Subject: Six-axis collaborative arm for our rental cells

Hello,

We rent out small automation cells for machine tending and light assembly. We own the arms, run them and pay for every repair. We need a six-axis collaborative robot arm, 500 a year, to work beside people without a fence, so ISO/TS 15066 applies.

It must carry 5 kg, with the load's centre anywhere within 50 mm of the centre of the tool face. Reach is 933 mm from the shoulder axis to the axis of the last joint. The first three joints should run at 150°/s and the last three at 180°/s, each with at least 145° of its own travel either way. It should return to a taught point within 0.1 mm. Two people lift it onto its stand, so keep it under 28 kg.

Our stands have four M8 holes on a 132 mm circle and three 6 mm dowels, 5 mm high: two 70 mm apart on a line 50 mm from the centre, placed evenly between two of the holes, and one on a 123 mm circle, 143° clockwise from the middle of that pair, seen from above. Grippers fit ISO 9409-1-50-4-M6 and plug into a 12-pin M8 socket with 24 V. Our cabinet gives 48 V DC and CANopen; usual draw should be about 300 W.

Cells stand in coolant mist and dust, from -20 to 45 °C: IP64, and no outside cable to snag. The arm must not drop when power fails. One technician with hand tools should change a failed joint on site within half a day.

We aim at €9,000 an arm without the cabinet. The builder is a machine shop with a light-alloy foundry. It can't spend more than €25,000 on any one tool, and a few fitters assemble everything by hand.

Regards,
Head of Fleet Engineering

**Design reasoning**

**What the shoulder has to hold**

The worst pose is the arm stretched out level. I number the joints J1 to J6 from the base. The links are 442 mm from J2 to J3 and 386 mm from J3 to J4. The wrist adds 105 mm, which makes the 933 mm to the last axis. The tool face is another 97 mm along that axis. With the wrist turned the worst way, the load's centre lies 828 + √(105² + 97²) + 50 = 1,021 mm from J2, and 5 kg there makes 50 N m. I expect about 18 kg of arm beyond J2, centred some 460 mm out, which adds 81 N m. J2 must therefore hold about 131 N m. J3 sees about 51 N m. J4 sees 5 × 9.81 × 0.193 = 9.5 N m from the load and about 2.5 N m from the wrist.

**Two joints, used three times each**

I could put the motors low and drive the wrist by belts. That lightens the far end, but a belt failure then means opening the whole arm. Since the owner pays for repairs, I give each axis a complete joint of its own, with motor, gear, brake and electronics.

One size for all six would be cheapest to stock. But a shoulder-sized joint weighs about 3 kg more than a wrist-sized one. Three of them far out would add 3 × 9.81 × (0.828 + 0.828 + 0.933) = 76 N m at J2 and 9 kg in all, which breaks both the torque and the mass limit. Three sizes would suit J3 better, but need another set of dies, boards and spares. I take two sizes, 116 and 76 mm across, and accept that J3 is stronger than it needs to be.

For gearing, a planetary set with 3 arcminutes of backlash would let the tool wander 0.8 mm at 933 mm. Strain wave gears have practically none. The large unit is 121 to 1, rated 133 N m with a 204 N m repeated peak. The small one is 101 to 1, rated 14 and 36 N m. At 150°/s the large motor turns 25 × 121 = 3,025 rpm, and its winding is made for 3,100. At 180°/s the small one turns 3,030 rpm. At 70% efficiency J2's holding torque asks 131 / (121 × 0.7) = 1.55 N m of a 2.4 N m motor. The crossed roller bearing in the large unit should bear 258 N m of tilting; J1 gives it about 135 at rest and about 206 at J2's peak.

A spring-applied brake closes when its current fails. In the large joint 2.5 N m becomes 302 N m at the output, in the small one 0.6 becomes 61. Because either brake can load its gear beyond its repeated peak, a normal stop first slows the drives and only then closes the brakes.

**A hollow joint that keeps its grease**

Outside cables are ruled out, so the wires pass through every joint. A tube with an 8 mm bore, fixed in the output flange, runs through the fast motor shaft and turns with the output. Two power wires and the bus cable lie abreast in about 7 mm, and never touch a fast part. At the rear the tube carries the output's encoder ring inside the motor's ring. One board reads both as absolute positions. A lip seal in the motor's hub rides on the tube and keeps gear grease away from encoders and brake.

The rear motor bearing is held between a lip and a retaining ring and takes the gear's thrust both ways. The front one slides on a wave spring, so heat can lengthen the shaft.

**Housings from the foundry**

Each housing is a T with a room full of ledges, ribs and a side branch. Milled from solid, the large one would start as about 6 kg of billet, which the price won't bear at 1,500 a year. Pressure casting can't use the sand core that this room needs. Gravity die casting in A356 round a sand core can, and its dies cost less. Whether each tool stays under €25,000, the caps' moulds included, needs quotes. The gear's bore leaves a 3 mm wall in both sizes. The gear's threads lie deep beside that wall and need long drills and taps; I accept that to keep the joint slim.

Caps are PC-ABS mouldings, cut at 25° so that the boards lie open on one side when a cap is off. The arm's links are plain 6061-T6 tubes, since they need only sawing, slotting and turning at the ends. The upper one is 100 × 4 mm. At 131 N m over its 272 mm it bends 131,000 × 272 / (69,000 × 1.39 million) = 0.0004 rad, or 0.2 mm at the wrist. The forearm's 76 mm tube would give 0.5 mm there, so I keep that size for the forearm, where the moment is lower. A cast elbow joins J3 to the forearm tube and steps the forearm back 126.5 mm, so that it folds beside the upper arm. At 164° the wrist's collar would pass J2's housing with as little as 386 × sin 16° − 58 − 38 = 10 mm to spare, so the controller ends J3's travel at 145°.

**Seams that a technician can open**

Axial flange bolts would need a rim outside the housing, and a clamp ring would stand proud where people work. I use a close spigot in a collar, clocked by a pin and held by radial screws under a rubber band: sixteen M4 in a large seam, eight M3 in a small one. Nine seams are made this way.

Friction carries the load. An M4 tightened to 3.6 N m pulls about 3.6 / (0.2 × 0.004) = 4.5 kN, so sixteen give 16 × 4,500 × 0.15 × 0.048 = 518 N m before the collar's own stiffness takes its share. At the loosest fit I estimate 290 N m for the large seam and only 40 for the small one, against the gears' peaks of 204 and 36. Both need a torque test. For the small one that is too thin, so the drives of J4 to J6 are held to 27 N m, which leaves 40 / 27 = 1.5 and slows their starts.

Under the tenth band the forearm tube is bonded over a 30 mm spigot of the elbow. J3's full peak would shear the glue by 204,000 / (π × 34.45² × 30) = 1.8 MPa. A structural epoxy bears over 10 when new; heat, coolant and fatigue need a test. That saves a screwed ring, but elbow and forearm tube are replaced together.

Each screwed seam has an O-ring, each turning gap a PTFE ring pressed out by an O-ring, and each cap a foam gasket.

**Building and repairing it**

The stator is bonded into the housing and the magnets onto the shaft. The brake plate goes in from the rear, then shaft, front plate and gear from the output end. The gear's screws are tightened while the motor turns slowly, so the mesh centres itself. Output flange and tube follow, then brake, encoders and boards, and the joint is run in on the bench.

The arm is built upward from the base. At each seam the plugs pass through one by one, the spigot goes home and the band covers the screws. Caps close last. To change a joint, the technician opens its cap, unplugs the wires, rolls back two bands and undoes two rings of screws. The new joint needs its zero set.

**Check against the request**

The buffer that I ask for under holding without power, the joints' stops or turn counters and the nitrile rubber aren't in the model that follows, and they hold up release.

- Payload: to be tested. On paper J2 holds 131 of 133 N m, which is the tightest figure in the arm and rests on estimated masses, so the built arm must be weighed and held out; J4 holds 12 of 14. Long stretched holds need a heat test.
- Reach: met, 933 mm.
- Speed: met by ratio and winding at J1 to J3; to be tested at the wrist, and at full load everywhere. Beside people the cap below allows less, so the owner has to choose between a slower cycle and a scanner.
- Travel: met. J3 can turn 164° each way, as the model has it, and the controller ends its travel at 145°; the others have 180°. With J2 leaning about 27°, J4's housing would meet J1's cap at about 163° of J3, which only the controller's 145° keeps J3 from reaching. With J5 near zero, J6's cap meets the forearm at 159° of J4, and with J5 turned half round the tool flange meets it at about 136°, so the controller keeps links apart, and off the stand. The 25 mm set below stops J4 sooner, short of 145° in both those poses of J5; with J5 near a quarter turn, 105 − 38 − 38 = 29 mm stay free and J4 keeps its 180°. There are no hard stops; software alone protects the wires from overtwisting. It can't see a full turn made by hand without power, so each joint but J3, whose links meet before a full turn, still needs a stop or a turn counter.
- Return within 0.1 mm: to be tested.
- Mass: met on paper, 25 of 28 kg.
- Stand, tool face and tool socket: met, with four holes for M8 on 132 mm, slots 5.5 mm deep for the dowels, four M6 on 50 mm, and 12 pins with 24 V.
- 48 V and CANopen: open. Voltage and CAN wires fit, but the cabinet must hold three fused 48 V rails, contactors, a safety relay and a braking resistor. I have to ask the owner which it has; the CANopen software isn't in the model.
- 300 W in usual work: to be tested on a real cycle.
- IP64, and -20 to 45 °C: to be tested. Bands and cap gaskets are EPDM, which swells in oily coolant, so they must change to nitrile rubber.
- No outside cable: met.
- Holding without power: met at rest, where J2 needs 131 of its brake's 302 N m and J4 needs 12 of 61. Missed when power fails at full speed: nothing slows the drives first, and gears and seams bear less than the brakes can put on them. The 48 V supply needs a buffer that feeds drives and brakes until the joints have slowed; its size has to be worked out and the stop tested, and it adds cost outside the arm.
- ISO/TS 15066: to be tested. Contact is sensed from motor current, and the housings have rounded blends, but the 10 mm gap that the folded arm would have at 164° of J3 can trap a finger. The controller's safety limits therefore end J3's travel at 145°, which leaves 386 × sin 35° − 58 − 38 = 125 mm at the wrist's collar, and keep the turning wrist and all other links 25 mm apart. They also cap the tool's speed at 0.5 m/s while people can reach it, which without a fence is always unless a scanner watches the cell, and that slows the cycle: with half the 25 kg arm and the load against a chest's 40 kg, 17.5 × 40 / 57.5 = 12.2 kg count, and at the 280 N and 25,000 N/m that ISO/TS 15066 gives for a chest, the tool may hit it at 280 / √(12.2 × 25,000) = 0.51 m/s, but 150°/s at full stretch makes 2.7. A shin allows only 260 / √(14.2 × 60,000) = 0.28 m/s and a face no blow at all, so the cell must keep heads out of the arm's path, and legs too unless the cap falls to that. The model holds no controller: all these limits must be programmed and proven safe.
- Joint change in half a day: to be tested.
- €9,000: not costed; parts and fitters' hours must be priced before release. Two joint sizes, cast housings, plain tubes and bought gear units serve it.

design.py (build123d, millimetres) builds the pieces and their assembly, and ends with product, the parts list, where each made piece names the folder of its shop programs. Its other words: bodies: what moves as one, the first standing still; joins: how the copies of a body hold; joints: a tree, each at 0 in the pose drawn; couples: gears, screws, belts and cables; cables: drawn only; order: each copy with the way it comes from, and how far; show: about six seconds of the product at work; stands: false if it is held, hung or bolted down; mounted: what a wall, door or bench holds; yearly: how many are made in a year; spec: the ratings, loads, sizes and flows of such a product; drives: what moves each axis; tools: tool points with their payload; tolerances: datums, sizes and fits that matter, by piece. Part 1 of 3:

FILE: design.py
"""Techsoft -R5: six-axis collaborative arm, 5 kg payload, 933 mm reach, three size 25 and three size 14 joints."""
import math
from functools import cache
from types import SimpleNamespace

from build123d import *


# ---------------------------------------------------------------- Axes
SHOULDER_Z = 129.5
UPPER_ARM = 442
FOREARM = 386
FOREARM_BACK = 126.5  # the forearm steps back this far from the upper tube
TOOL_FACE = 97  # from J5
BASE_TURN = 90  # the base's connector looks to the rear
POSE = (35, -16, 47, 53, 99, 120)  # J1 to J6, from the upright arm
TRAVEL = (180, 180, 164, 180, 180, 180)  # each way from the upright arm; the controller ends J3's at 145, before it could trap a finger

# ---------------------------------------------------------------- Joints
# A joint lies along z with its cap at +z and its output at -z; its branch leaves the origin along +x.
# Names that end in _r are radii, in _z places along the joint's axis.
SLANT = 25  # of the seam between housing and cap
LARGE = SimpleNamespace(
    name="Large", size=25, ratio=121, rated=133, peak=204, drive_peak=204, speed=150,
    r=58, mouth_z=-68, seam_z=-68.5, branch=65, collar=77, slant_z=44, top_z=81.7, band=2,
    spigot_r=48, spigot=14, fit=9, seam_screws=16, screw=4, seam_screw=12, seam_screw_at=5.5, tube_end_bore_r=34,  # seam under the band
    room_r=54, branch_room_r=52, sleeve_r=47, web_z=-11, rib=10, stock=2,  # cored room
    gear_r=55, gear_screw_r=51, gear_screws=12, gear_screw=35, flexspline=3.3, rollers=18.7, race_r=43,  # hat gear unit
    spline_z=-64.5, spline=12, spline_r=42.5, teeth_r=31.75, spline_screw_r=38.5, spline_screws=16, spline_screw=16, spline_thread=8,
    cam=9, cam_hub=14, nose_r=11, clip=1.2, clip_groove_r=10.5, spline_seal_r=34, brim_seal_r=45.5, recess_r=30,
    front_plate=3, hub_r=22, seal_r=16, seal=4, journal_r=12.5, bearing_r=18.5, bearing=7, spring=1.6, spring_free=3.6,  # 6805 bearings, clearance C3
    stator_r=42.5, stack=23, winding=5.5, rim=2.2, gap_r=31.5, rotor_r=25.5, lead=2, lead_r=38.5,  # motor
    rear_z=11, brake_plate=9, lip=2, plate_r=51, plate_screw_r=47, plate_screw=16, notch_x=35,
    brake_r=35.5, brake=17, brake_leaf=2.5, brake_screw_r=31.5, brake_screw=20,
    small_screw=3, pillar_r=41, pillar_af=5.5, top_pillar=8, board_r=47, cap_wall=2.5, wire_x=52,
)
SMALL = SimpleNamespace(
    name="Small", size=14, ratio=101, rated=14, peak=36, drive_peak=27, speed=180,  # the drive spares the seams
    r=38, mouth_z=-53.5, seam_z=-54, branch=43.5, collar=51, slant_z=27.5, top_z=68, band=1.5,
    spigot_r=31, spigot=11.5, fit=6.5, seam_screws=8, screw=3, seam_screw=8, seam_screw_at=3.75, tube_end_bore_r=21,  # seam under the band
    room_r=34.8, branch_room_r=33.5, sleeve_r=28.5, web_z=-12, rib=8, stock=1.5,  # cored room
    gear_r=35, gear_screw_r=32, gear_screws=8, gear_screw=25, flexspline=2.4, rollers=14.1, race_r=25.5,  # hat gear unit
    spline_z=-50.5, spline=7, spline_r=25, teeth_r=17.8, spline_screw_r=22, spline_screws=8, spline_screw=12, spline_thread=5.5,
    cam=6, cam_hub=9, nose_r=7.5, clip=1, clip_groove_r=7.15, spline_seal_r=19.25, brim_seal_r=27.5, recess_r=16,
    front_plate=3, hub_r=15.5, seal_r=11.5, seal=3, journal_r=8.5, bearing_r=13, bearing=5, spring=1.4, spring_free=3.2,  # 6803 bearings, clearance C3
    stator_r=25, stack=14, winding=4, rim=1.6, gap_r=17.5, rotor_r=13, lead=1.4, lead_r=22.3,  # motor
    rear_z=2, brake_plate=6, lip=1.5, plate_r=32.5, plate_screw_r=28.5, plate_screw=12, notch_x=20,
    brake_r=24, brake=14, brake_leaf=2, brake_screw_r=21, brake_screw=16,
    small_screw=2.5, pillar_r=28.5, pillar_af=5, top_pillar=20, board_r=31.5, cap_wall=2, wire_x=32,
)
JOINTS = (LARGE, LARGE, LARGE, SMALL, SMALL, SMALL)

# Metric threads: pitch, tap drill, clearance hole, ISO 4762 head diameter, key, counterbore
METRIC = {2.5: (0.45, 2.05, 2.9, 4.5, 2, 5), 3: (0.5, 2.5, 3.4, 5.5, 2.5, 5.8), 4: (0.7, 3.3, 4.5, 7, 3, 7.5), 6: (1, 5, 6.6, 10, 5, 11), 8: (1, 7, 9, 13, 6, 15)}
LEAD_IN = 0.5  # chamfer of spigots and seats
SLIP, SEAM_FIT, FIT = 0.04, 0.005, 0.005  # off the radius: of a plain pilot, of a seam's spigot, and of all that centres gear and motor shaft
PRESS, CAM_PRESS, PIN_PRESS = 0.005, 0.008, 0.01  # interference on the radius: of a bearing, of the wave generator and of a pin
BOND = 0.025  # glue line
STRETCH = 0.022  # a band's bore is this share under its seat
PIN_D, PIN_LENGTH, PIN_SUNK, PIN_AT = 3, 6, 4.3, 2.6  # clocking pin of each seam
PIN_ANGLE, PIN_SLOT, PIN_SLOT_DEEP = 0, 3.04, 4.5
POCKET_R = 2.5  # corner of the flat-floored pocket that each of a seam's screws sits in
DOWEL_D, DOWEL, DOWEL_SUNK, DOWEL_HOLE = 2, 6, 3, 2.2  # clocking pin of front plate and brake plate
CORD, GROOVE, GROOVE_DEEP, GROOVE_LAND = 1.5, 2, 1.15, 1.2  # O-ring of each seam, behind its screws
TIP_STEP, RAMP, RAMP_ANGLE = 1, 0.7, 30  # it sits on a thinner tip, passes the screw holes untouched and is squeezed by a ramp
FACE_CORD, FACE_GROOVE, FACE_GROOVE_DEEP = 1, 1.35, 0.75  # O-rings that keep the grease in the gear
SLIDE, SLIDE_GLAND = 1, 1.25  # seal of each turning gap: a PTFE ring, and the room of the O-ring that presses it into the housing
RETAINER, RETAINER_WIDE, RETAINER_GROOVE, RETAINER_SUNK = 1, 2, 1.1, 0.6  # ring that holds the rear bearing against its lip
PILLAR_ANGLES = (60, 180, 300)
RIB_ANGLES = (45, 135, 225, 315)
TAB_ANGLES, TAB, TAB_PLAY = range(15, 360, 30), 2.1, 0.4  # they take a push on the cap's side
NOTCH, NOTCH_R = 16, 3.5  # way for the wires past brake plate and boards
PILOT, BRAKE_PILOT = 1.5, 1  # lengths of centring lips
TUBE_R, TUBE_BORE_R = 5, 4  # cable tube, 8 mm bore
BUSH_SEAT_R, BUSH_SEAT, BUSH_HEAD, BUSH_NOSE = 4.6, 1.5, 1, 1  # a bush, trapped under the tube, guards the wires at the output
GRIP_HOLE_R, GRIP_R, GRIP_HEAD, GRIP_STEM, GRIP_SLOT = 6, 6.9, 1.5, 3, (1.6, 7)  # a grip in the drive board keeps their twist from the plugs
SHAFT_BORE_R, TAIL_R, FLAT = 5.5, 8, 0.8  # motor shaft
THREAD_R, THREAD_PITCH, RELIEF_R, RELIEF = 7, 0.75, 6.45, 1.3  # M14 x 0.75 on its tail
TEETH, POLES, AIR_GAP, ROTOR_LAP = 18, 20, 0.6, 2  # the magnets stand out at each end of the stack
MOTOR_RING, OUTPUT_RING, RING = (15, 22.25), (8, 14.5), 1.5  # encoder rings: radii and thickness
TUBE_BEARING_R, TUBE_BEARING = 7.5, 3  # open 6700, greased like the gear
TUBE_SEAL, LIP_RAMP, LIP_RAMP_LONG = 3, 0.35, 1  # a seal over it shuts the gap round the cable tube, whose end leads the lip in
# Encoder hubs, from the brake's top: the motor hub's foot, its thread, the shaft's end, the bearing and the hub's rim
HUB_FOOT_Z, THREAD_Z, TAIL_Z, TUBE_BEARING_Z, HUB_RIM_Z = -9.5, -8, -3.5, -3, 0.7
TUBE_SEAL_Z = TUBE_BEARING_Z + TUBE_BEARING
HUB_FLOOR_Z = TUBE_SEAL_Z + TUBE_SEAL
MOTOR_RING_Z, OUTPUT_RING_Z, ENCODER_Z = 5, 5.2, 8  # both rings and their board: gaps of 0.6 and 0.4 under the sensors
SPANNER_R, SPANNER_HOLE = 12.5, 2.5  # two holes to turn the motor hub by
NECK_R, HUB_END_Z, SET_SCREW, SET_SCREW_Z, SET_SCREW_ANGLES = 7, 13.7, (2.5, 3), 11.6, (135, 225)  # the output hub's neck
# Heat bridge of the large drive board: its ends (x), its post (y), where its arm ends (y), the arm's thickness and its height over the board
BRIDGE_X, BRIDGE_POST, BRIDGE_TIP, BRIDGE_ARM, BRIDGE_GAP = (-19, 15), (37.5, 46.5), 19, 4, 2
BRIDGE_SCREW, BRIDGE_SCREWS, PAD, PAD_WIDE = 20, [(-10, 42), (6, 42)], 1.5, 14  # and the gap pad between the arm and the FETs
BOARD, MID_PILLAR, STUD, CAP_FLOOR, CAP_SCREW = 1.6, 7, 5, 2, 6
GASKET, GASKET_GAP = 2, 1.3  # closed-cell EPDM foam, free and squeezed
SPRING_SET, LIP_SET = 0.4, 0.2  # how far the wave spring is drawn into its seats, and how much further a seal's lip reaches when free
BEAD, BEAD_HIGH = 0.7, 3  # round the cap's rim
SMALL_CAP_CORNER, CAP_DRAFT = 9, 0.7
# Large cap, section by section from its rim: far point (x, z), near point (x, z), half width.
LARGE_CAP = [((-58, 17), (58, 71), 58), ((-57.7, 31), (57.9, 73.5), 57.7), ((-56.4, 44), (57.8, 75.5), 57), ((-52.5, 56), (57.6, 77.2), 55.4),
             ((-46, 67), (57.2, 78.7), 53.2), ((-38.8, 76), (56.3, 80.1), 50.7), ((-35, 80), (55, 81.1), 48.7), ((-31, 81.7), (53, 81.7), 46)]
BEND, WIRE_PITCH = 3.5, 2.35  # radius of a wire's bend, in diameters; the harness lies three abreast in the 8 mm bore
THERMISTOR_Y, THERMISTOR_LEAD = -5.5, 0.8  # the winding's thermistor plugs into the encoder board
# Sockets on the drive boards: x, y and turn
LARGE.sockets = {"branch power": (25, -20, 0), "bore power": (8, -25, 0), "motor": (-2, 12, 0), "branch bus": (30, -11, 0), "bore bus": (-17, -9, 90), "brake": (26, 10, 0)}
SMALL.sockets = {"branch power": (17, -14.5, 0), "bore power": (3, -17, 0), "motor": (-1, 10, 0), "branch bus": (15, -6.5, 0), "bore bus": (-15, -7, 90), "brake": (15, 9, 0)}

for s in (LARGE, SMALL):  # the stack, from the output to the cap
    s.band_wide = s.collar - s.branch
    s.race_z = s.spline_z + s.spline
    s.hat_z = s.race_z + s.rollers
    s.front_z = s.hat_z + s.flexspline
    s.seat_z = s.front_z + s.front_plate
    s.cam_z = s.spline_z + 1
    s.stack_z = s.seat_z + 1.5 + s.winding
    s.spring_z = s.seat_z - s.bearing - s.spring
    s.brake_z = s.rear_z + s.brake_plate
    s.rear_bearing_z = s.brake_z - s.lip - s.bearing
    s.hub_z = s.brake_z + s.brake
    s.encoder_z = s.hub_z + ENCODER_Z
    s.drive_z = s.encoder_z + BOARD + MID_PILLAR
    s.boss_z = s.drive_z + BOARD + s.top_pillar
    s.tube_z = s.seam_z - s.spigot + 7
    s.bush_z = s.tube_z - BUSH_HEAD
    s.tube_end_z = s.hub_z + HUB_END_Z + 0.3
    s.tip_r = s.spigot_r - TIP_STEP
    s.groove_r = s.tip_r - GROOVE_DEEP
    s.head_r = s.r - s.band - s.screw - 0.2  # where the heads of a seam's screws bear
    s.pocket_wide, s.pocket_deep = METRIC[s.screw][5] + 2 * POCKET_R, s.seam_screw_at + METRIC[s.screw][5] / 2
    s.slide_r = s.gear_r - SLIDE
    s.shoulder_r = s.stator_r - s.rim + 0.6
    s.seam_angles = [(k + 0.5) * 360 / s.seam_screws for k in range(s.seam_screws)]
    s.gear_angles = [k * 360 / s.gear_screws for k in range(s.gear_screws)]
    s.spline_angles = [k * 360 / s.spline_screws for k in range(s.spline_screws)]
    s.port = Location(Plane((s.collar, 0, 0), (0, 0, 1), (1, 0, 0)))  # end of the branch's collar, z pointing out
    s.encoder_socket_y = 5.5 - s.board_r
    s.riser_x = max(s.lead_r, s.brake_r + 1.4)  # where the motor's leads pass the brake

# ---------------------------------------------------------------- Base
BASE_FLATS, BASE_FLAT_TOP = 110, 46
BASE_TOP = SHOULDER_Z + LARGE.seam_z
BOLT_CIRCLE, BOLT_HOLE, BOLT_SPOT, BOLT_SEAT_Z = 132, 9, 15, 15
LOBE_R, LOBE_BLEND, LOBE_TIP_R, LOBE_TIP_Z, LOBE_ROOT_Z = 9.5, 35, 76, 15.5, 30
RECESS_D, RECESS, BASE_BORE, BASE_NECK, BASE_NECK_Z = 105, 4, 90, 84, 42
SLOT, SLOT_DEEP, SLOT_X, SLOT_SPAN, SLOT_CIRCLE, SLOT_ANGLE = 6.02, 5.5, 50, 70, 123, -143
COVER_CIRCLE, COVER = 97.5, 1.5
COVER_THREAD, INLET_THREAD = (6, 7.5), (7, 8.5)  # tapped and drilled depth
INLET_Z, INLET_PLATE, INLET_SHELL, INLET_HOLE, INLET_SCREWS = 21, (36, 30, 5), (23, 16, 10), 20, (28, 22)

# ---------------------------------------------------------------- Tubes and elbow
UPPER_R, UPPER_LAP, UPPER_FLANGE, UPPER_FLANGE_RIM = 50, 30, 8, 3.5
FORE_R, FORE_LAP, FORE_FLANGE = 38, 30, 2
TUBE_WALL, TUBE_SEAT = 4, 0.5  # wall, and what the bonded seats take off it
TUBE_PIN_PROUD, TUBE_SLOT, TUBE_SLOT_R = 1.2, 2.2, 1.25  # a pin in a slot inside each tube end clocks what is bonded into it
ELBOW_X = FOREARM_BACK + LARGE.seam_z - LARGE.band_wide  # the forearm's axis, from the edge of J3's band
ELBOW_Z = 71  # from J3's axis to the forearm's band
# Elbow, section by section: outer point (x, z), inner point (x, z), wall.
ELBOW = [((0, -58), (0, 58), 12.5), ((17.5, -56.7), (1.7, 58.2), 11), ((34.3, -51.6), (3.4, 58.8), 8), ((49.3, -42.5), (4.9, 59.7), 6), ((61.7, -30), (6.2, 60.9), 5),
         ((71, -15.1), (7.1, 62.4), 5), ((77.5, 1.2), (7.7, 64), 5), ((81.6, 18.3), (8, 65.7), 5), ((83.6, 35.8), (8, 67.5), 6), ((84, 53.4), (8, 69.2), 7.5), ((84, 71), (8, 71), 10)]
ELBOW_LARGE_PORT = Location(Plane((-LARGE.band_wide, 0, 0), (0, 0, -1), (-1, 0, 0)))
ELBOW_SHOULDER = Location((ELBOW_X, 0, ELBOW_Z))  # the forearm tube stands on it
UPPER_LENGTH = UPPER_ARM - 2 * (LARGE.collar + UPPER_FLANGE)
FORE_LENGTH = FOREARM - ELBOW_Z - SMALL.collar - FORE_FLANGE

# ---------------------------------------------------------------- Tool flange, ISO 9409-1-50-4-M6; z = 0 is the end of its collar
TOOL_Z = -TOOL_FACE - SMALL.seam_z
TOOL_PAD_D, TOOL_PAD, TOOL_RELIEF_R, TOOL_RELIEF, TOOL_CORNER = 63, 6, 22.3, 60, 3.5
TOOL_RELIEFS = (90, 180, 270)
TOOL_CIRCLE, TOOL_THREAD, TOOL_RECESS_D, TOOL_PIN, TOOL_DEEP = 50, 6, 31.5, 6, 6
TOOL_ROOM_R, TOOL_FLOOR_Z = 29, -30
TOOL_FLAT_X, TOOL_FLAT, TOOL_PORT_Z, TOOL_PORT_END = 36, (-34, -10), -22.5, 47
TOOL_BOARD_R, TOOL_BOARD_X, TOOL_PILLAR, TOOL_PILLAR_R, TOOL_PILLAR_ANGLES = 27.5, 18, 4, 23, (90, 180, 270)
TOOL_STUD, TOOL_PILLAR_THREAD = 3, (3.8, 5)  # and its tapped and drilled depth
TOOL_BOARD_Z = TOOL_FLOOR_Z + TOOL_PILLAR
TOOL_SOCKET_X = TOOL_BOARD_X - 3
TOOL_FEED_R, TOOL_FEED_ANGLE = 8, 135  # where the wires leave the feed plug, which lies flat and leaves them room to bend
CONVERTER_AT, CONVERTER_PAD = (-11, -14), 12  # a gap pad under the tool board's converter leads its heat to the flange
CONVERTER_PAD_FREE = 5  # its free thickness: the board squeezes it to the pillars' height
FEED_PINS_R, FEED_PITCH, FEED_PEG, FEED_PEG_HOLE = 23.9, 2.5, 7.18, 1.7  # the Nano-Fit socket's row of pins, and its two pegs ahead of them

# ---------------------------------------------------------------- Standard sizes
BUTTON = {2.5: (4.7, 1.4, 1.5), 3: (5.7, 1.65, 2)}  # ISO 7380 head diameter, height and key
# Connectors: what is bought, the socket's width, depth and height, and how high the mated plug stands
CONNECTORS = {"Power": ("XT30 2-pole 15 A", 10.2, 5.2, 9, 14), "Pole": ("insulated 2 mm bullet 1-pole 15 A", 3.8, 3.8, 9, 14), "Motor": ("MR30 3-pole 15 A", 11.8, 5.2, 9, 14),
              "Bus": ("JST GH 4-pole 1 A", 8.3, 4.2, 4.1, 7.3), "Brake": ("JST GH 2-pole 1 A", 5.8, 4.2, 4.1, 7.3), "Encoder": ("JST SH 8-pole side entry", 10, 2.9, 4.2, 6.2),
              "Thermistor": ("JST SH 2-pole side entry", 4, 2.9, 4.2, 6.2), "Tool feed": ("Molex Nano-Fit 4-pole side entry 6.5 A", 10.9, 3.5, 8.5, 14),
              "Tool lead": ("JST GH 12-pole side entry", 18.3, 4.2, 4.1, 7.1)}
BUS_PLUG, BULLET = 6.3, 2  # width of the bus plug, which passes the cable tube, and diameter of a pole's contact
SOCKET_KINDS = {"branch power": "Power", "bore power": "Pole", "motor": "Motor", "branch bus": "Bus", "bore bus": "Bus", "brake": "Brake"}
POWER_PINS, POWER_HOLE = {"Power": (2, 5), "Pole": (2, 5), "Motor": (3, 3.5)}, 1.9  # pins that go through the board: count and pitch
UP = (Align.CENTER, Align.CENTER, Align.MIN)
DOWN = (Align.CENTER, Align.CENTER, Align.MAX)


# ================================================================ Sketches and features that many pieces share
def polar(r, angle, z=0):
    return (r * math.cos(math.radians(angle)), r * math.sin(math.radians(angle)), z)


def circle_of(r, angles, z, down=False):
    """Places on a circle, with z up or down."""
    return [Location(polar(r, a, z), (180 * down, 0, 0)) for a in angles]


def radial(r, angles, z):
    """Places on a circle, with z pointing away from the axis."""
    return [Location(Plane(polar(r, a, z), (0, 0, 1), polar(1, a))) for a in angles]


def profile(*corners, radius=0):
    """Half section of a round piece. A corner is (r, z), or (r, z, chamfer); with a radius, the third number rounds it instead."""
    with BuildSketch(Plane.XZ) as section:
        Polygon(*[c[:2] for c in corners], align=None)
        for r, z, size in (c for c in corners if len(c) == 3):
            corner = section.vertices().sort_by_distance((r, z, 0))[0]
            fillet(corner, size * radius) if radius else chamfer(corner, size)
    return section.sketch


def ring(inner, outer, low, high, edge=0):
    """Half section of a plain ring."""
    more = (edge,) if edge else ()
    return profile((inner, low), (outer, low, *more), (outer, high, *more), (inner, high))


def tapped_hole(d, thread, drilled=0):
    """A thread running down from the origin, over its tap drill's hole."""
    with BuildPart() as hole:
        Cylinder(d / 2, thread, align=DOWN)
        if drilled:
            Cylinder(METRIC[d][1] / 2, drilled, align=DOWN)
    return hole.part


def sunk_hole(d, below, above, counterbore=0):
    """Clearance hole under a screw's seat at the origin, and the counterbore over it."""
    with BuildPart() as hole:
        Cylinder(METRIC[d][2] / 2, below, align=DOWN)
        Cylinder((counterbore or METRIC[d][5]) / 2, above, align=UP)
    return hole.part


def hoop(one, other, half):
    """An elliptic section through two points (x, z), square to the plane that they lie in, as two halves."""
    a, b = Vector(one[0], 0, one[1]), Vector(other[0], 0, other[1])
    middle, long, step = (a + b) / 2, (a - b) / 2, math.pi / 12
    halves = []
    for side in (1, -1):
        across = Vector(0, half, 0)
        points = [middle + (long * math.cos(k * step) + across * math.sin(k * step)) * side for k in range(13)]
        ways = [(across * way - long * 0.002) * side * step for way in (1, -1)]
        halves.append(Edge.make_spline(points, ways, parameters=list(range(13)), scale=False))
    return Face(Wire(halves))


def d_section(r):
    """A round with one flat."""
    with BuildSketch() as section:
        Circle(r)
        with Locations((r - FLAT, 0)):
            Rectangle(r, 2 * r, align=(Align.MIN, Align.CENTER), mode=Mode.SUBTRACT)
    return section.sketch


def ramp_z(s):
    """Where the ramp in a collar's socket begins and ends."""
    return -s.fit - 0.2, -s.fit - 0.2 - RAMP / math.tan(math.radians(RAMP_ANGLE))


@cache
def collar_cuts(name):
    """What is cut for a seam's collar, whose end lies on z = 0: band seat, stepped socket, a pocket and a hole for each screw, and the pin's slot.
    The screws pull the collar onto its close spigot, and friction carries the seam's load."""
    s = LARGE if name == "Large" else SMALL
    (ledge, throat), floor = ramp_z(s), -s.spigot - 0.5
    with BuildPart() as cuts:
        revolve(ring(s.r - s.band, s.r + 1, -s.band_wide, 1), Axis.Z)
        revolve(profile((0, 1), (s.spigot_r + LEAD_IN + 1, 1), (s.spigot_r, -LEAD_IN), (s.spigot_r, ledge), (s.tip_r + RAMP, ledge), (s.tip_r, throat), (s.tip_r, floor), (0, floor)), Axis.Z)
        with BuildSketch():
            with PolarLocations(s.head_r, s.seam_screws, s.seam_angles[0]):
                RectangleRounded(4 * POCKET_R, s.pocket_wide, POCKET_R, align=(Align.MIN, Align.CENTER))
        extrude(amount=-s.pocket_deep)
        with Locations(*radial(s.head_r, s.seam_angles, -s.seam_screw_at)):
            Cylinder(METRIC[s.screw][2] / 2, s.head_r - s.spigot_r + 1, align=DOWN)
        with Locations(*radial(s.spigot_r - 1, [PIN_ANGLE], -PIN_SLOT_DEEP)):
            Box(PIN_SLOT_DEEP + 1, PIN_SLOT, s.r - s.spigot_r + 1, align=(Align.MIN, Align.CENTER, Align.MIN))
    return cuts.part


def seam_thread(s):
    """Depth of a spigot's blind radial threads: two pitches past the screw's tip."""
    return s.seam_screw - (s.head_r - s.spigot_r) + 2 * METRIC[s.screw][0]


def spigot_corners(s, shoulder=0):
    """A spigot's outside, from its tip over the O-ring's groove and the close fit to its shoulder."""
    thin, r, tip = s.tip_r - SLIP, s.spigot_r - SEAM_FIT, shoulder - s.spigot
    near, far = tip + GROOVE_LAND, tip + GROOVE_LAND + GROOVE
    return [(thin, tip, LEAD_IN), (thin, near), (s.groove_r, near), (s.groove_r, far), (thin, far), (thin, shoulder - s.fit), (r, shoulder - s.fit, LEAD_IN), (r, shoulder)]


def pin_hole(d, deep):
    """A reamed hole for a pressed pin, running down from the origin."""
    with BuildPart() as hole:
        Cylinder(d / 2 - PIN_PRESS, deep, align=DOWN)
    return hole.part


def spigot_holes(s):
    """Radial threads and pin hole of a spigot whose shoulder lies on z = 0."""
    with BuildPart() as holes:
        with Locations(*radial(s.spigot_r, s.seam_angles, -s.seam_screw_at)):
            add(tapped_hole(s.screw, seam_thread(s), seam_thread(s) + 3 * METRIC[s.screw][0]))
        with Locations(*radial(s.spigot_r, [PIN_ANGLE], -PIN_AT)):
            add(pin_hole(PIN_D, PIN_SUNK))
    return holes.part


def dowel_spots(s, out_of_housing=True):
    """Where the front plate's and the brake plate's dowels cross the housing's seats, with z out of the housing or out of the plate."""
    front = circle_of(s.gear_r - 5.5, [180 / s.gear_screws], s.seat_z, down=out_of_housing)
    return front + circle_of((s.shoulder_r + s.sleeve_r) / 2, [270], s.rear_z, down=not out_of_housing)


def wire_notch(x):
    """The notch toward the branch that wires rise through."""
    with BuildSketch() as notch:
        with Locations((x, 0)):
            RectangleRounded(LARGE.r, NOTCH, NOTCH_R, align=(Align.MIN, Align.CENTER))
    return notch.sketch


# ================================================================ Housing
def slant(s, lift=0):
    """The plane of the cap's rim, or one parallel to it."""
    lean = math.radians(SLANT)
    return Plane((0, 0, s.slant_z), (math.cos(lean), 0, math.sin(lean)), (-math.sin(lean), 0, math.cos(lean))).offset(lift)


def crotch_sections(s, side):
    """Sections of the blend between barrel and branch: tight in the outline, broad on the flanks, running out at the sides."""
    sections = []
    for angle in range(-80, 81, 10):
        share, y = math.cos(math.radians(angle)), s.r * math.sin(math.radians(angle))
        sunk = 0.06 / share
        corner, radius = s.r * share - sunk, s.r * share * (1 - 0.9 * share) + sunk
        middle = corner + radius * (1 - math.sqrt(0.5))
        a, m, b, deep = (Vector(x, y, side * z) for x, z in ((corner, corner + radius), (middle, middle), (corner + radius, corner), (corner - 3, corner - 3)))
        sections.append(Face(Wire([Edge.make_three_point_arc(a, m, b), Edge.make_line(b, deep), Edge.make_line(deep, a)])))
    return sections


def housing_skin(s, stock=0):
    """The solid T; stock lengthens its three ends for the foundry."""
    with BuildPart() as tee:
        with Locations(Location((0, 0, s.mouth_z - stock), (0, 0, 180))):
            Cylinder(s.r, s.top_z - s.mouth_z + stock, align=UP)
        with BuildSketch(Plane.YZ):
            Circle(s.r)
        extrude(amount=s.collar + stock)
        for side in (1, -1):
            loft(crotch_sections(s, side))
        split(bisect_by=slant(s, stock - GASKET_GAP), keep=Keep.BOTTOM)
    return tee.part


def housing_room(s, past=5):
    """The cored room, which runs out past the three ends. It leaves the gear's web, the stator's sleeve and four ribs standing."""
    front, rear, neck = s.mouth_z - past, s.top_z + past, s.tip_r - s.stock
    with BuildPart() as room:
        revolve(profile((0, s.web_z), (s.room_r, s.web_z, 2), (s.room_r, rear), (0, rear), radius=1).rotate(Axis.Z, 180), Axis.Z)
        with BuildSketch(Plane.XY):
            Polygon((0, 0), (s.collar + past, 0), (s.collar + past, neck), (s.branch - 3, neck), (s.branch - 3 - s.branch_room_r + neck, s.branch_room_r), (0, s.branch_room_r), align=None)
        revolve(axis=Axis.X)
        revolve(profile((0, front), (s.r - 0.5, front), (s.r - 0.5, s.web_z, 2), (s.sleeve_r, s.web_z, 2), (s.sleeve_r, s.rear_z + s.stock), (0, s.rear_z + s.stock), radius=1), Axis.Z, mode=Mode.SUBTRACT)
        with BuildSketch(Plane.XY.offset(s.web_z - 3)):
            with PolarLocations(s.plate_screw_r + 1, len(RIB_ANGLES), RIB_ANGLES[0]):
                RectangleRounded(2 * (s.r - s.plate_screw_r - 2), s.rib, 2)
        extrude(amount=s.rear_z + s.stock - s.web_z + 3, mode=Mode.SUBTRACT)
        revolve(profile((0, front), (s.gear_r - s.stock, front), (s.gear_r - s.stock, s.seat_z - s.stock, 3), (s.shoulder_r - s.stock, s.seat_z - s.stock, 2),
                        (s.shoulder_r - s.stock, s.rear_z + s.stock + 1), (0, s.rear_z + s.stock + 1), radius=1), Axis.Z)
    return room.part


def gear_thread(s):
    """Depth of the housing's threads for the gear. They lie deep beside the seat's wall, and take long-series drills and taps."""
    return s.gear_screw - (s.seat_z - s.race_z) + 1


def plate_thread(s):
    """Depth of the housing's threads for the brake plate."""
    return s.plate_screw - s.brake_plate + 1


def housing(s):
    pitch = METRIC[s.screw][0]
    with BuildPart() as part:
        add(housing_skin(s))
        add(housing_room(s), mode=Mode.SUBTRACT)
        # Gear seat, stator seat and the brake plate's pilot lie in one line.
        revolve(profile((0, s.mouth_z - 1), (s.gear_r + LEAD_IN + 1, s.mouth_z - 1), (s.gear_r, s.mouth_z + LEAD_IN), (s.gear_r, s.seat_z),
                        (s.stator_r + BOND, s.seat_z, LEAD_IN), (s.stator_r + BOND, s.stack_z + s.stack), (s.shoulder_r, s.stack_z + s.stack), (s.shoulder_r, s.rear_z),
                        (s.plate_r + 1, s.rear_z), (s.plate_r + 1, s.rear_z + s.stock + 1), (0, s.rear_z + s.stock + 1)), Axis.Z, mode=Mode.SUBTRACT)
        with Locations(*circle_of(s.gear_screw_r, s.gear_angles, s.seat_z, down=True)):
            add(tapped_hole(s.screw, gear_thread(s), gear_thread(s) + 3 * pitch), mode=Mode.SUBTRACT)
        with Locations(*circle_of(s.plate_screw_r, RIB_ANGLES, s.rear_z)):
            add(tapped_hole(s.screw, plate_thread(s), plate_thread(s) + 3 * pitch), mode=Mode.SUBTRACT)
        with Locations(*dowel_spots(s)):
            Cylinder(DOWEL_HOLE / 2, DOWEL - DOWEL_SUNK + 0.5, align=DOWN, mode=Mode.SUBTRACT)
        with Locations(s.port):
            add(collar_cuts(s.name), mode=Mode.SUBTRACT)
    return part.part


def make_large_housing():
    return housing(LARGE)


def make_small_housing():
    return housing(SMALL)


# ================================================================ Cap, gasket and band
def rim_hoop(s, r, lift):
    """Where a barrel of radius r meets the slanted plane, lifted along the axis."""
    rise = r * math.tan(math.radians(SLANT))
    return hoop((-r, s.slant_z + lift - rise), (r, s.slant_z + lift + rise), r)


def large_cap_sections(wall):
    """The large cap's sections, moved in by the wall; the first lies below the rim."""
    rows = [(Vector(*far), Vector(*near), half) for far, near, half in LARGE_CAP]
    sections = [rim_hoop(LARGE, LARGE.r - wall + 0.05, -3)]
    for k, (far, near, half) in enumerate(rows):
        before, after = rows[max(k - 1, 0)], rows[min(k + 1, len(rows) - 1)]
        way = (after[0] - before[0]).normalized()
        drop = wall * k / (len(rows) - 1)
        inward = (wall * way.Y, -wall * way.X) if k < len(rows) - 1 else (wall / 2, -wall)
        sections.append(hoop((far.X + inward[0], far.Y + inward[1]), (near.X - wall + drop ** 3 / 25, near.Y - drop), half - wall + drop ** 3 / 25))
    return sections


def cap_body(s, wall=0):
    """The cap as a solid that runs on below its rim; with a wall, the room inside it."""
    with BuildPart() as body:
        if s is LARGE:
            loft(large_cap_sections(wall))
        else:
            lean = math.tan(math.radians(CAP_DRAFT))
            revolve(profile((0, 0), (s.r - wall + s.slant_z * lean, 0), (s.r - wall - (s.top_z - wall - s.slant_z) * lean, s.top_z - wall, SMALL_CAP_CORNER - wall), (0, s.top_z - wall), radius=1), Axis.Z)
    return body.part


def cap_skin(s):
    """The solid cap with its bead and the wells of its three screws, running on below its rim."""
    lean = math.tan(math.radians(CAP_DRAFT))
    well, deep = BUTTON[s.small_screw][0] / 2 + 0.3, s.top_z - s.boss_z
    with BuildPart() as skin:
        add(cap_body(s))
        loft([rim_hoop(s, s.r + BEAD + 0.03, -2), rim_hoop(s, s.r + BEAD - 0.05, BEAD_HIGH), rim_hoop(s, s.r - 1, BEAD_HIGH + 2.5)], ruled=True)
        with Locations(*circle_of(s.pillar_r, PILLAR_ANGLES, s.boss_z)):
            Cone(METRIC[s.small_screw][2] / 2, METRIC[s.small_screw][2] / 2 + 0.05, CAP_FLOOR + 1, align=UP, mode=Mode.SUBTRACT)
            with Locations((0, 0, CAP_FLOOR)):
                Cone(well, well + deep * lean, deep, align=UP, mode=Mode.SUBTRACT)
    return skin.part


def cap_room(s):
    """The room inside the cap, less its three bosses and its ribs."""
    lean = math.tan(math.radians(CAP_DRAFT))
    boss, deep = BUTTON[s.small_screw][0] / 2 + 0.3 + 0.7 * s.cap_wall, s.top_z - s.boss_z
    with BuildPart() as room:
        add(cap_body(s, s.cap_wall))
        with Locations(*circle_of(s.pillar_r, PILLAR_ANGLES, s.boss_z)):
            Cone(boss, boss + deep * lean, deep, align=UP, mode=Mode.SUBTRACT)
        for angle in TAB_ANGLES:
            add(cap_rib(s, angle, 5), mode=Mode.SUBTRACT)
    return room.part


def cap_rib(s, angle, wide, low=None):
    """A drafted rib that starts under the rim and runs up the wall; a narrow, short one is the tab that enters the housing."""
    lean, inner = math.tan(math.radians(CAP_DRAFT)), s.room_r - TAB_PLAY - TAB
    foot = s.slant_z + polar(inner, angle)[0] * math.tan(math.radians(SLANT)) - 4
    with BuildPart() as rib:
        for high in (0, low or s.top_z - foot):
            with BuildSketch(Plane.XY.offset(foot + high).rotated((0, 0, angle))):
                with Locations((inner + wide / 2, 0)):
                    Rectangle(wide + 2 * high * lean, 0.5 * s.cap_wall + 2 * high * lean)
        loft(ruled=True)
    return rib.part


def cap_tabs(s):
    """The ribs' ends under the rim, which centre the cap in the housing."""
    with BuildPart() as tabs:
        for angle in TAB_ANGLES:
            add(cap_rib(s, angle, TAB, 6))
        split(bisect_by=slant(s), keep=Keep.BOTTOM)
    return tabs.part


def cap(s):
    with BuildPart() as part:
        add(cap_skin(s))
        add(cap_room(s), mode=Mode.SUBTRACT)
        split(bisect_by=slant(s), keep=Keep.TOP)
        add(cap_tabs(s))
    return part.part


def make_large_cap():
    return cap(LARGE)


def make_small_cap():
    return cap(SMALL)


def gasket(s):
    stretch = 1 / math.cos(math.radians(SLANT))
    with BuildPart() as part:
        with BuildSketch():
            Ellipse(s.r * stretch, s.r)
            Ellipse(s.room_r * stretch + 0.2, s.room_r + 0.1, mode=Mode.SUBTRACT)
        extrude(amount=GASKET)
    return part.part


def make_large_cap_gasket():
    return gasket(LARGE)


def make_small_cap_gasket():
    return gasket(SMALL)


def band(s):
    with BuildPart() as part:
        revolve(ring((s.r - s.band) * (1 - STRETCH), s.r, 0.05 - s.band_wide, -0.05, edge=0.3), Axis.Z)
    return part.part


def make_large_band():
    return band(LARGE)


def make_small_band():
    return band(SMALL)


# ================================================================ Inside of a joint
def slide_ring_high(s):
    return s.spline_z - s.seam_z - 1


def spline_seat_z(s):
    """Where the heads of the screws between output flange and circular spline bear."""
    return s.spline_z - s.spline_screw + s.spline_thread


def output_flange(s):
    end, step, floor = s.seam_z - s.spigot, s.seam_z + slide_ring_high(s), s.spline_z - 3
    lip, gland = s.gear_screw_r - METRIC[s.screw][3] / 2 - 1.2, s.slide_r - SLIDE_GLAND
    with BuildPart() as part:
        revolve(profile((BUSH_SEAT_R, s.bush_z - BUSH_SEAT), (s.recess_r, s.bush_z - BUSH_SEAT), (s.recess_r, end, 0.3), *spigot_corners(s, s.seam_z),
                        (gland, s.seam_z, 0.2), (gland, s.seam_z + GROOVE), (s.slide_r - 0.2, s.seam_z + GROOVE), (s.slide_r - 0.2, step),
                        (s.gear_r - 0.3, step), (s.gear_r - 0.3, s.spline_z), (lip, s.spline_z), (lip, s.spline_z + PILOT),
                        (s.spline_r, s.spline_z + PILOT, 0.3), (s.spline_r, s.spline_z), (s.recess_r, s.spline_z), (s.recess_r, floor), (TUBE_R + BOND, floor, 0.3),
                        (TUBE_R + BOND, s.bush_z), (BUSH_SEAT_R, s.bush_z)), Axis.Z)
        with Locations(*circle_of(s.spline_screw_r, s.spline_angles, spline_seat_z(s), down=True)):
            add(sunk_hole(s.screw, s.spline_z - spline_seat_z(s), s.spigot), mode=Mode.SUBTRACT)
        with Locations((0, 0, s.seam_z)):
            add(spigot_holes(s), mode=Mode.SUBTRACT)
    return part.part


def make_large_output_flange():
    return output_flange(LARGE)


def make_small_output_flange():
    return output_flange(SMALL)


def slide_ring(s):
    """The O-ring under it keeps it on the housing's bore; the next collar shuts both in."""
    low, high = s.seam_z + 0.05, s.seam_z + slide_ring_high(s) - 0.05
    with BuildPart() as part:
        revolve(profile((s.slide_r, low), (s.gear_r, low), (s.gear_r, high), (s.slide_r, high, 0.4)), Axis.Z)
    return part.part


def make_large_slide_ring():
    return slide_ring(LARGE)


def make_small_slide_ring():
    return slide_ring(SMALL)


def seal_z(s):
    return s.spring_z - 0.5 - s.seal


def front_plate(s):
    """The front bearing slides in its seat, and a wave spring under it pushes the shaft toward the rear bearing's lip."""
    nose, seat = seal_z(s) - 1.5, s.bearing_r + FIT
    with BuildPart() as part:
        revolve(profile((s.journal_r + 1, nose), (s.hub_r, nose, LEAD_IN), (s.hub_r, s.front_z), (s.gear_r - FIT, s.front_z, 0.3), (s.gear_r - FIT, s.seat_z, LEAD_IN),
                        (seat, s.seat_z, LEAD_IN), (seat, s.spring_z), (s.seal_r, s.spring_z, 0.3), (s.seal_r, seal_z(s)), (s.journal_r + 1, seal_z(s))), Axis.Z)
        with Locations(*circle_of(s.gear_screw_r, s.gear_angles, s.seat_z)):
            Hole(METRIC[s.screw][2] / 2)
        with Locations(dowel_spots(s, out_of_housing=False)[0]):
            add(pin_hole(DOWEL_D, s.front_plate), mode=Mode.SUBTRACT)
    return part.part


def make_large_front_plate():
    return front_plate(LARGE)


def make_small_front_plate():
    return front_plate(SMALL)


def shaft_ends(s):
    """Nose, cam shoulder, end of the rear journal, end of the hub's pilot, and tail of the motor shaft."""
    return s.spline_z - 2, s.cam_z + s.cam_hub, s.rear_bearing_z + s.bearing - 0.2, s.hub_z + THREAD_Z - 0.2, s.hub_z + TAIL_Z


def motor_shaft(s):
    nose, cam, brake, pilot, tail = shaft_ends(s)
    rotor, journal, shoulder, groove = s.stack_z - ROTOR_LAP, s.journal_r + PRESS, s.journal_r + 1.3, s.cam_z - s.clip - 0.1
    with BuildPart() as part:
        revolve(profile((SHAFT_BORE_R, nose), (s.nose_r - SLIP, nose, 0.3), (s.nose_r - SLIP, groove), (s.clip_groove_r, groove), (s.clip_groove_r, s.cam_z), (s.nose_r + CAM_PRESS, s.cam_z),
                        (s.nose_r + CAM_PRESS, cam), (journal, cam, LEAD_IN), (journal, s.seat_z), (shoulder, s.seat_z), (shoulder, s.seat_z + 1.5),
                        (s.rotor_r + 1.5, s.seat_z + 1.5, 0.3), (s.rotor_r + 1.5, rotor), (s.rotor_r - BOND, rotor), (s.rotor_r - BOND, rotor + s.stack + 2 * ROTOR_LAP, LEAD_IN),
                        (shoulder, rotor + s.stack + 2 * ROTOR_LAP), (shoulder, s.rear_bearing_z), (journal, s.rear_bearing_z), (journal, brake, 0.3),
                        (TAIL_R - 0.01, brake), (TAIL_R - 0.01, pilot, 0.2), (RELIEF_R, pilot), (RELIEF_R, pilot + RELIEF), (THREAD_R, pilot + RELIEF), (THREAD_R, tail, 0.4), (SHAFT_BORE_R, tail)), Axis.Z)
        for r, low, high in ((s.nose_r, nose, cam), (TAIL_R, brake, tail)):  # flats that key the wave generator and the brake's hub
            with Locations((r - FLAT - 0.01, 0, low)):
                Box(r, 2 * r, high - low, align=(Align.MIN, Align.CENTER, Align.MIN), mode=Mode.SUBTRACT)
    return part.part


def make_large_motor_shaft():
    return motor_shaft(LARGE)


def make_small_motor_shaft():
    return motor_shaft(SMALL)


def brake_plate(s):
    """Its lip and a retaining ring hold the rear bearing, which takes the gear's thrust both ways."""
    seat, groove, lip, hub = s.bearing_r + FIT, s.bearing_r + RETAINER_SUNK, s.bearing_r - 1.5, s.bearing_r + 3.5
    foot, under, top = s.rear_bearing_z - RETAINER_GROOVE - 1.5, s.rear_z - PILOT, s.brake_z + BRAKE_PILOT
    with BuildPart() as part:
        revolve(profile((seat, foot, 0.3), (hub, foot, 0.3), (hub, under), (s.shoulder_r - FIT, under, 0.3), (s.shoulder_r - FIT, s.rear_z), (s.plate_r, s.rear_z, 0.3),
                        (s.plate_r, s.brake_z, 0.3), (s.bearing_r - SLIP, s.brake_z), (s.bearing_r - SLIP, top, 0.3), (lip, top), (lip, s.brake_z - s.lip), (seat, s.brake_z - s.lip),
                        (seat, s.rear_bearing_z), (groove, s.rear_bearing_z), (groove, s.rear_bearing_z - RETAINER_GROOVE), (seat, s.rear_bearing_z - RETAINER_GROOVE)), Axis.Z)
        extrude(Plane.XY.offset(under) * wire_notch(s.notch_x), s.brake_plate + PILOT, mode=Mode.SUBTRACT)
        with Locations(*circle_of(s.plate_screw_r, RIB_ANGLES, s.brake_z)):
            Hole(METRIC[s.screw][2] / 2)
        with Locations(*circle_of(s.brake_screw_r, PILLAR_ANGLES, s.brake_z)):
            Hole(s.small_screw / 2)
        with Locations(*post_spots(s)):
            add(tapped_hole(s.small_screw, STUD + 1, STUD + 2.5) if s is LARGE else tapped_hole(s.small_screw, s.brake_plate), mode=Mode.SUBTRACT)
        with Locations(dowel_spots(s, out_of_housing=False)[1]):
            add(pin_hole(DOWEL_D, DOWEL_SUNK), mode=Mode.SUBTRACT)
    return part.part


def post_spots(s):
    """Threads in the brake plate for the pillars and the heat bridge."""
    return circle_of(s.pillar_r, PILLAR_ANGLES, s.brake_z) + [Pos(*at, s.brake_z) for at in BRIDGE_SCREWS if s is LARGE]


def make_large_brake_plate():
    return brake_plate(LARGE)


def make_small_brake_plate():
    return brake_plate(SMALL)


def cable_tube(s):
    low, high, r = s.tube_z, s.tube_end_z, TUBE_R - FIT
    with BuildPart() as part:
        revolve(profile((TUBE_BORE_R, low), (r, low, 0.2), (r, high - LIP_RAMP_LONG), (r - LIP_RAMP, high), (TUBE_BORE_R, high, 0.4)), Axis.Z)
    return part.part


def make_large_cable_tube():
    return cable_tube(LARGE)


def make_small_cable_tube():
    return cable_tube(SMALL)


def make_cable_bush():
    """Its rounded mouth keeps the twisting wires off the metal. z = 0 is the underside of its head."""
    stem, head, nose = BUSH_SEAT_R - SLIP, TUBE_R - SLIP, -BUSH_SEAT - BUSH_NOSE
    with BuildPart() as part:
        revolve(profile((TUBE_BORE_R, nose, 0.3), (stem, nose, 0.2), (stem, 0), (head, 0), (head, BUSH_HEAD), (TUBE_BORE_R, BUSH_HEAD), radius=1), Axis.Z)
    return part.part


def make_cable_grip():
    """A rubber plug, open at one side: the wires are slid into its slot, and the board's hole squeezes it. z = 0 is the underside of its head."""
    stem, (wide, long) = 1.04 * GRIP_HOLE_R, GRIP_SLOT
    with BuildPart() as part:
        revolve(profile((0, -GRIP_STEM), (stem, -GRIP_STEM, 0.8), (stem, 0), (GRIP_R, 0), (GRIP_R, GRIP_HEAD, 0.3), (0, GRIP_HEAD)), Axis.Z)
        with BuildSketch():
            with Locations((0, GRIP_R - long / 2)):
                SlotOverall(2 * GRIP_R, wide, rotation=90)
        extrude(amount=GRIP_STEM, both=True, mode=Mode.SUBTRACT)
    return part.part


def make_motor_encoder_hub():
    """Screwed onto the motor shaft's tail with thread lock, which also seals the thread, it clamps the brake's hub and the rear bearing.
    It carries the cable tube's bearing, the seal that shuts it in, and the motor's ring. z = 0 is the brake's top."""
    (inner, outer), hub, seat = MOTOR_RING, TAIL_R + 2.5, TUBE_BEARING_R - PRESS
    floor, lip, rim = HUB_FLOOR_Z, MOTOR_RING_Z + 1, outer + 1
    with BuildPart() as part:
        revolve(profile((TAIL_R, HUB_FOOT_Z, 0.2), (hub, HUB_FOOT_Z, 0.3), (hub, HUB_RIM_Z), (rim, HUB_RIM_Z, 0.3), (rim, lip), (outer + BOND, lip), (outer + BOND, MOTOR_RING_Z), (inner, MOTOR_RING_Z), (inner, floor),
                        (seat, floor, 0.3), (seat, TUBE_BEARING_Z), (THREAD_R, TUBE_BEARING_Z), (THREAD_R, THREAD_Z), (TAIL_R, THREAD_Z)), Axis.Z)
        with Locations(*circle_of(SPANNER_R, (0, 180), floor)):
            Hole(SPANNER_HOLE / 2)
    return part.part


def make_output_encoder_hub():
    """It carries the output's ring, and slides on the cable tube to set the sensor's gap by a foil; two set screws hold it. z = 0 is the brake's top."""
    (inner, outer), foot, bore = OUTPUT_RING, HUB_FLOOR_Z + HUB_RIM_Z, TUBE_R + FIT
    with BuildPart() as part:
        revolve(profile((bore, foot, 0.2), (outer, foot), (outer, OUTPUT_RING_Z), (inner, OUTPUT_RING_Z), (inner, OUTPUT_RING_Z + RING, 0.3),
                        (NECK_R, OUTPUT_RING_Z + RING), (NECK_R, HUB_END_Z, 0.3), (bore, HUB_END_Z, 0.2)), Axis.Z)
        with Locations(*radial(NECK_R, SET_SCREW_ANGLES, SET_SCREW_Z)):
            add(tapped_hole(SET_SCREW[0], NECK_R - TUBE_BORE_R), mode=Mode.SUBTRACT)
    return part.part


BRIDGE_ARM_Z = LARGE.drive_z + BOARD + BRIDGE_GAP
BRIDGE_SEATS = [Pos(*at, LARGE.brake_z + BRIDGE_SCREW - STUD) for at in BRIDGE_SCREWS]


def bridge_corners():
    """The heat bridge's section, (y, z)."""
    (inner, outer), top = BRIDGE_POST, BRIDGE_ARM_Z + BRIDGE_ARM
    return [(inner, LARGE.brake_z), (outer, LARGE.brake_z), (outer, top - 2), (outer - 2, top), (BRIDGE_TIP, top), (BRIDGE_TIP, BRIDGE_ARM_Z), (inner, BRIDGE_ARM_Z)]


def make_heat_bridge():
    """It leads the heat of the large drive board's FETs to the brake plate, and so to the housing."""
    with BuildPart() as part:
        with BuildSketch(Plane.YZ.offset(BRIDGE_X[0])):
            Polygon(*bridge_corners(), align=None)
        extrude(amount=BRIDGE_X[1] - BRIDGE_X[0])
        with Locations(*BRIDGE_SEATS):
            add(sunk_hole(LARGE.small_screw, BRIDGE_SCREW, LARGE.top_z), mode=Mode.SUBTRACT)
    return part.part


def round_board(s, hole_r, sockets=()):
    with BuildPart() as part:
        with BuildSketch():
            Circle(s.board_r)
            Circle(hole_r, mode=Mode.SUBTRACT)
            add(wire_notch(s.brake_r), mode=Mode.SUBTRACT)
            if s is LARGE:  # notch for the heat bridge
                with Locations((sum(BRIDGE_X) / 2, BRIDGE_POST[0] - 0.8)):
                    RectangleRounded(BRIDGE_X[1] - BRIDGE_X[0] + 1.6, s.r, 1.2, align=(Align.CENTER, Align.MIN), mode=Mode.SUBTRACT)
            with PolarLocations(s.pillar_r, len(PILLAR_ANGLES), PILLAR_ANGLES[0]):
                Circle(s.small_screw / 2 + 0.1, mode=Mode.SUBTRACT)
            for name in sockets:
                count, pitch = POWER_PINS[SOCKET_KINDS[name]]
                with Locations(s.sockets[name][:2]), GridLocations(pitch, 0, count, 1):
                    Circle(POWER_HOLE / 2, mode=Mode.SUBTRACT)
        extrude(amount=BOARD)
    return part.part


def make_large_encoder_board():
    return round_board(LARGE, NECK_R + 0.5)


def make_small_encoder_board():
    return round_board(SMALL, NECK_R + 0.5)


def make_large_drive_board():
    return round_board(LARGE, GRIP_HOLE_R, ("branch power", "bore power", "motor"))


def make_small_drive_board():
    return round_board(SMALL, GRIP_HOLE_R, ("branch power", "bore power", "motor"))


# ================================================================ Base
def base_outline():
    """The foot from above: a round with four lobes blended into it."""
    with BuildSketch() as outline:
        Circle(LARGE.r - 0.1)
        with PolarLocations(BOLT_CIRCLE / 2, 4, 45):
            Circle(LOBE_R)
        fillet([v for v in outline.vertices() if abs(v.X) > 20 and abs(v.Y) > 20 and math.hypot(v.X, v.Y) < LARGE.r + 0.1], LOBE_BLEND)
    return outline.sketch

def base_slots():
    """The three locating slots: centre of the round end, and the way each opens."""
    return [((SLOT_X, side * SLOT_SPAN / 2, 0), 0) for side in (1, -1)] + [(polar(SLOT_CIRCLE / 2, SLOT_ANGLE), SLOT_ANGLE)]


BASE_PORT = Location((0, 0, BASE_TOP), (0, 0, 180))
INLET = Location(Plane((BASE_FLATS / 2, 0, INLET_Z), (0, 1, 0), (1, 0, 0)))


def base_blank(lobes=None):
    """The base as it leaves the lathe; with an outline, its cone is cut down to lobes."""
    slope = (LOBE_ROOT_Z - LOBE_TIP_Z) / (LOBE_TIP_R - LARGE.r)
    with BuildPart() as part:
        revolve(profile((0, 0), (LOBE_TIP_R, 0), (LOBE_TIP_R, LOBE_TIP_Z), (LARGE.r - 2, LOBE_ROOT_Z + 2 * slope), (0, LOBE_ROOT_Z + 2 * slope)), Axis.Z)
        if lobes:
            extrude(lobes, BASE_TOP, dir=(0, 0, 1), mode=Mode.INTERSECT)
        Cylinder(LARGE.r, BASE_TOP, align=UP)
        revolve(profile((0, 0), (RECESS_D / 2 + 0.3, 0), (RECESS_D / 2, 0.3), (RECESS_D / 2, RECESS), (BASE_BORE / 2, RECESS), (BASE_BORE / 2, BASE_NECK_Z),
                        (BASE_NECK / 2, BASE_NECK_Z + 3), (BASE_NECK / 2, BASE_TOP), (0, BASE_TOP)), Axis.Z, mode=Mode.SUBTRACT)
        with Locations(BASE_PORT):
            add(collar_cuts("Large"), mode=Mode.SUBTRACT)
    return part.part


def make_base():
    with BuildPart() as part:
        add(base_blank(base_outline()))
        with PolarLocations(BASE_FLATS / 2, 4):
            Box(10, 40, BASE_FLAT_TOP, align=(Align.MIN, Align.CENTER, Align.MIN), mode=Mode.SUBTRACT)
        with Locations(*circle_of(BOLT_CIRCLE / 2, RIB_ANGLES, BOLT_SEAT_Z)):
            add(sunk_hole(8, BOLT_SEAT_Z, LOBE_ROOT_Z, BOLT_SPOT), mode=Mode.SUBTRACT)
        for at, way in base_slots():
            with BuildSketch():
                with Locations(Location(at, (0, 0, way)) * Pos(10, 0)):
                    SlotCenterToCenter(20, SLOT)
            extrude(amount=SLOT_DEEP, mode=Mode.SUBTRACT)
        with Locations(*circle_of(COVER_CIRCLE / 2, RIB_ANGLES, RECESS, down=True)):
            add(tapped_hole(3, *COVER_THREAD), mode=Mode.SUBTRACT)
        with Locations(INLET):
            Cylinder(INLET_HOLE / 2, 15, align=DOWN, mode=Mode.SUBTRACT)
            with GridLocations(*INLET_SCREWS, 2, 2):
                add(tapped_hole(3, *INLET_THREAD), mode=Mode.SUBTRACT)
    return part.part


def make_base_cover():
    with BuildPart() as part:
        with BuildSketch():
            Circle(RECESS_D / 2 - 0.3)
            with PolarLocations(COVER_CIRCLE / 2, 4, 45):
                Circle(METRIC[3][2] / 2, mode=Mode.SUBTRACT)
        extrude(amount=COVER)
    return part.part


# ================================================================ Tubes and elbow
def bond_r(r):
    """Radius of what is bonded into a tube."""
    return r - TUBE_WALL + TUBE_SEAT - 2 * BOND


def tube_pin_spot(r, shoulder):
    """Where the clocking pin leaves a bonded seat."""
    return radial(bond_r(r), [PIN_ANGLE], shoulder + PIN_AT)[0]


def tube_slot(r, banded=False):
    """The pin's slot in a tube's end, seen along the tube; under a band it runs through the wall."""
    with BuildSketch() as slot:
        with Locations((r + 2 if banded else r - TUBE_WALL + TUBE_SEAT + TUBE_SLOT, 0)):
            RectangleRounded(3 * TUBE_WALL, PIN_SLOT, TUBE_SLOT_R, align=(Align.MAX, Align.CENTER))
    return slot.sketch


def arm_tube(r, length, lap, banded=False):
    """A banded tube has a seat for a small band at its foot."""
    bore, seat = r - TUBE_WALL, r - TUBE_WALL + TUBE_SEAT
    foot = [(r - SMALL.band, 0), (r - SMALL.band, SMALL.band_wide), (r, SMALL.band_wide)] if banded else [(r, 0)]
    with BuildPart() as part:
        revolve(profile((seat, 0, LEAD_IN), *foot, (r, length), (seat, length, LEAD_IN), (seat, length - lap - 1), (bore, length - lap - 2), (bore, lap + 2), (seat, lap + 1)), Axis.Z)
        extrude(tube_slot(r, banded), PIN_SLOT_DEEP, mode=Mode.SUBTRACT)
        extrude(Plane.XY.offset(length) * tube_slot(r), -PIN_SLOT_DEEP, mode=Mode.SUBTRACT)
    return part.part


def make_upper_tube():
    return arm_tube(UPPER_R, UPPER_LENGTH, UPPER_LAP)


def make_forearm_tube():
    return arm_tube(FORE_R, FORE_LENGTH, FORE_LAP, banded=True)


def make_upper_tube_flange():
    s, seat, end = LARGE, bond_r(UPPER_R), UPPER_FLANGE + UPPER_LAP
    bore, cove = s.tube_end_bore_r, UPPER_FLANGE - UPPER_FLANGE_RIM - 0.5
    with BuildPart() as part:
        revolve(profile((bore, -s.spigot, LEAD_IN), *spigot_corners(s), (s.r, 0), (s.r, UPPER_FLANGE_RIM), (UPPER_R, UPPER_FLANGE_RIM),
                        (UPPER_R, UPPER_FLANGE), (seat, UPPER_FLANGE), (seat, end, LEAD_IN), (seat - 3.5, end, LEAD_IN), (seat - 3.5, UPPER_FLANGE + 8), (bore, UPPER_FLANGE - 1)), Axis.Z)
        step = part.edges().filter_by(GeomType.CIRCLE).filter_by(lambda e: abs(e.arc_center.Z - UPPER_FLANGE_RIM) < 0.01).sort_by(SortBy.RADIUS)
        fillet(step[0], cove)
        fillet(part.edges().filter_by(GeomType.CIRCLE).filter_by(lambda e: abs(e.radius - s.r) < 0.01).sort_by(Axis.Z)[-1], 2)
        add(spigot_holes(s), mode=Mode.SUBTRACT)
        with Locations(tube_pin_spot(UPPER_R, UPPER_FLANGE)):
            add(pin_hole(PIN_D, PIN_LENGTH - TUBE_PIN_PROUD), mode=Mode.SUBTRACT)
    return part.part


def make_forearm_ring():
    s, seat, end = SMALL, bond_r(FORE_R), FORE_FLANGE + FORE_LAP
    bore = s.tube_end_bore_r
    with BuildPart() as part:
        revolve(profile((bore, -s.spigot, LEAD_IN), *spigot_corners(s), (FORE_R, 0), (FORE_R, FORE_FLANGE), (seat, FORE_FLANGE),
                        (seat, end, LEAD_IN), (seat - 3, end, LEAD_IN), (seat - 3, FORE_FLANGE + 7), (bore, FORE_FLANGE + 1)), Axis.Z)
        add(spigot_holes(s), mode=Mode.SUBTRACT)
        with Locations(tube_pin_spot(FORE_R, FORE_FLANGE)):
            add(pin_hole(PIN_D, PIN_LENGTH - TUBE_PIN_PROUD), mode=Mode.SUBTRACT)
    return part.part


def elbow_sections(hollow):
    """Round sections through the elbow's outer and inner points; those of the room lie a wall further in."""
    sections = []
    for outer, inner, wall in ELBOW:
        a, b = Vector(*outer), Vector(*inner)
        inward = (b - a).normalized() * wall * hollow
        sections.append(hoop(tuple(a + inward), tuple(b - inward), (b - a).length / 2 - wall * hollow))
    return sections


def elbow_body(hollow=False, past=0):
    """The elbow as a solid with its collar and its spigot as cast, or the room inside it; past lengthens both ends."""
    ends = ((ELBOW_LARGE_PORT * Pos(0, 0, -LARGE.band_wide), LARGE.r, LARGE.band_wide, ELBOW[0][2]), (ELBOW_SHOULDER, FORE_R, FORE_LAP, ELBOW[-1][2]))
    with BuildPart() as body:
        loft(elbow_sections(hollow))
        for root, r, length, wall in ends:
            with Locations(root):
                Cylinder(r - wall - 0.3 if hollow else r - 0.3, length + past, align=UP)
    return body.part
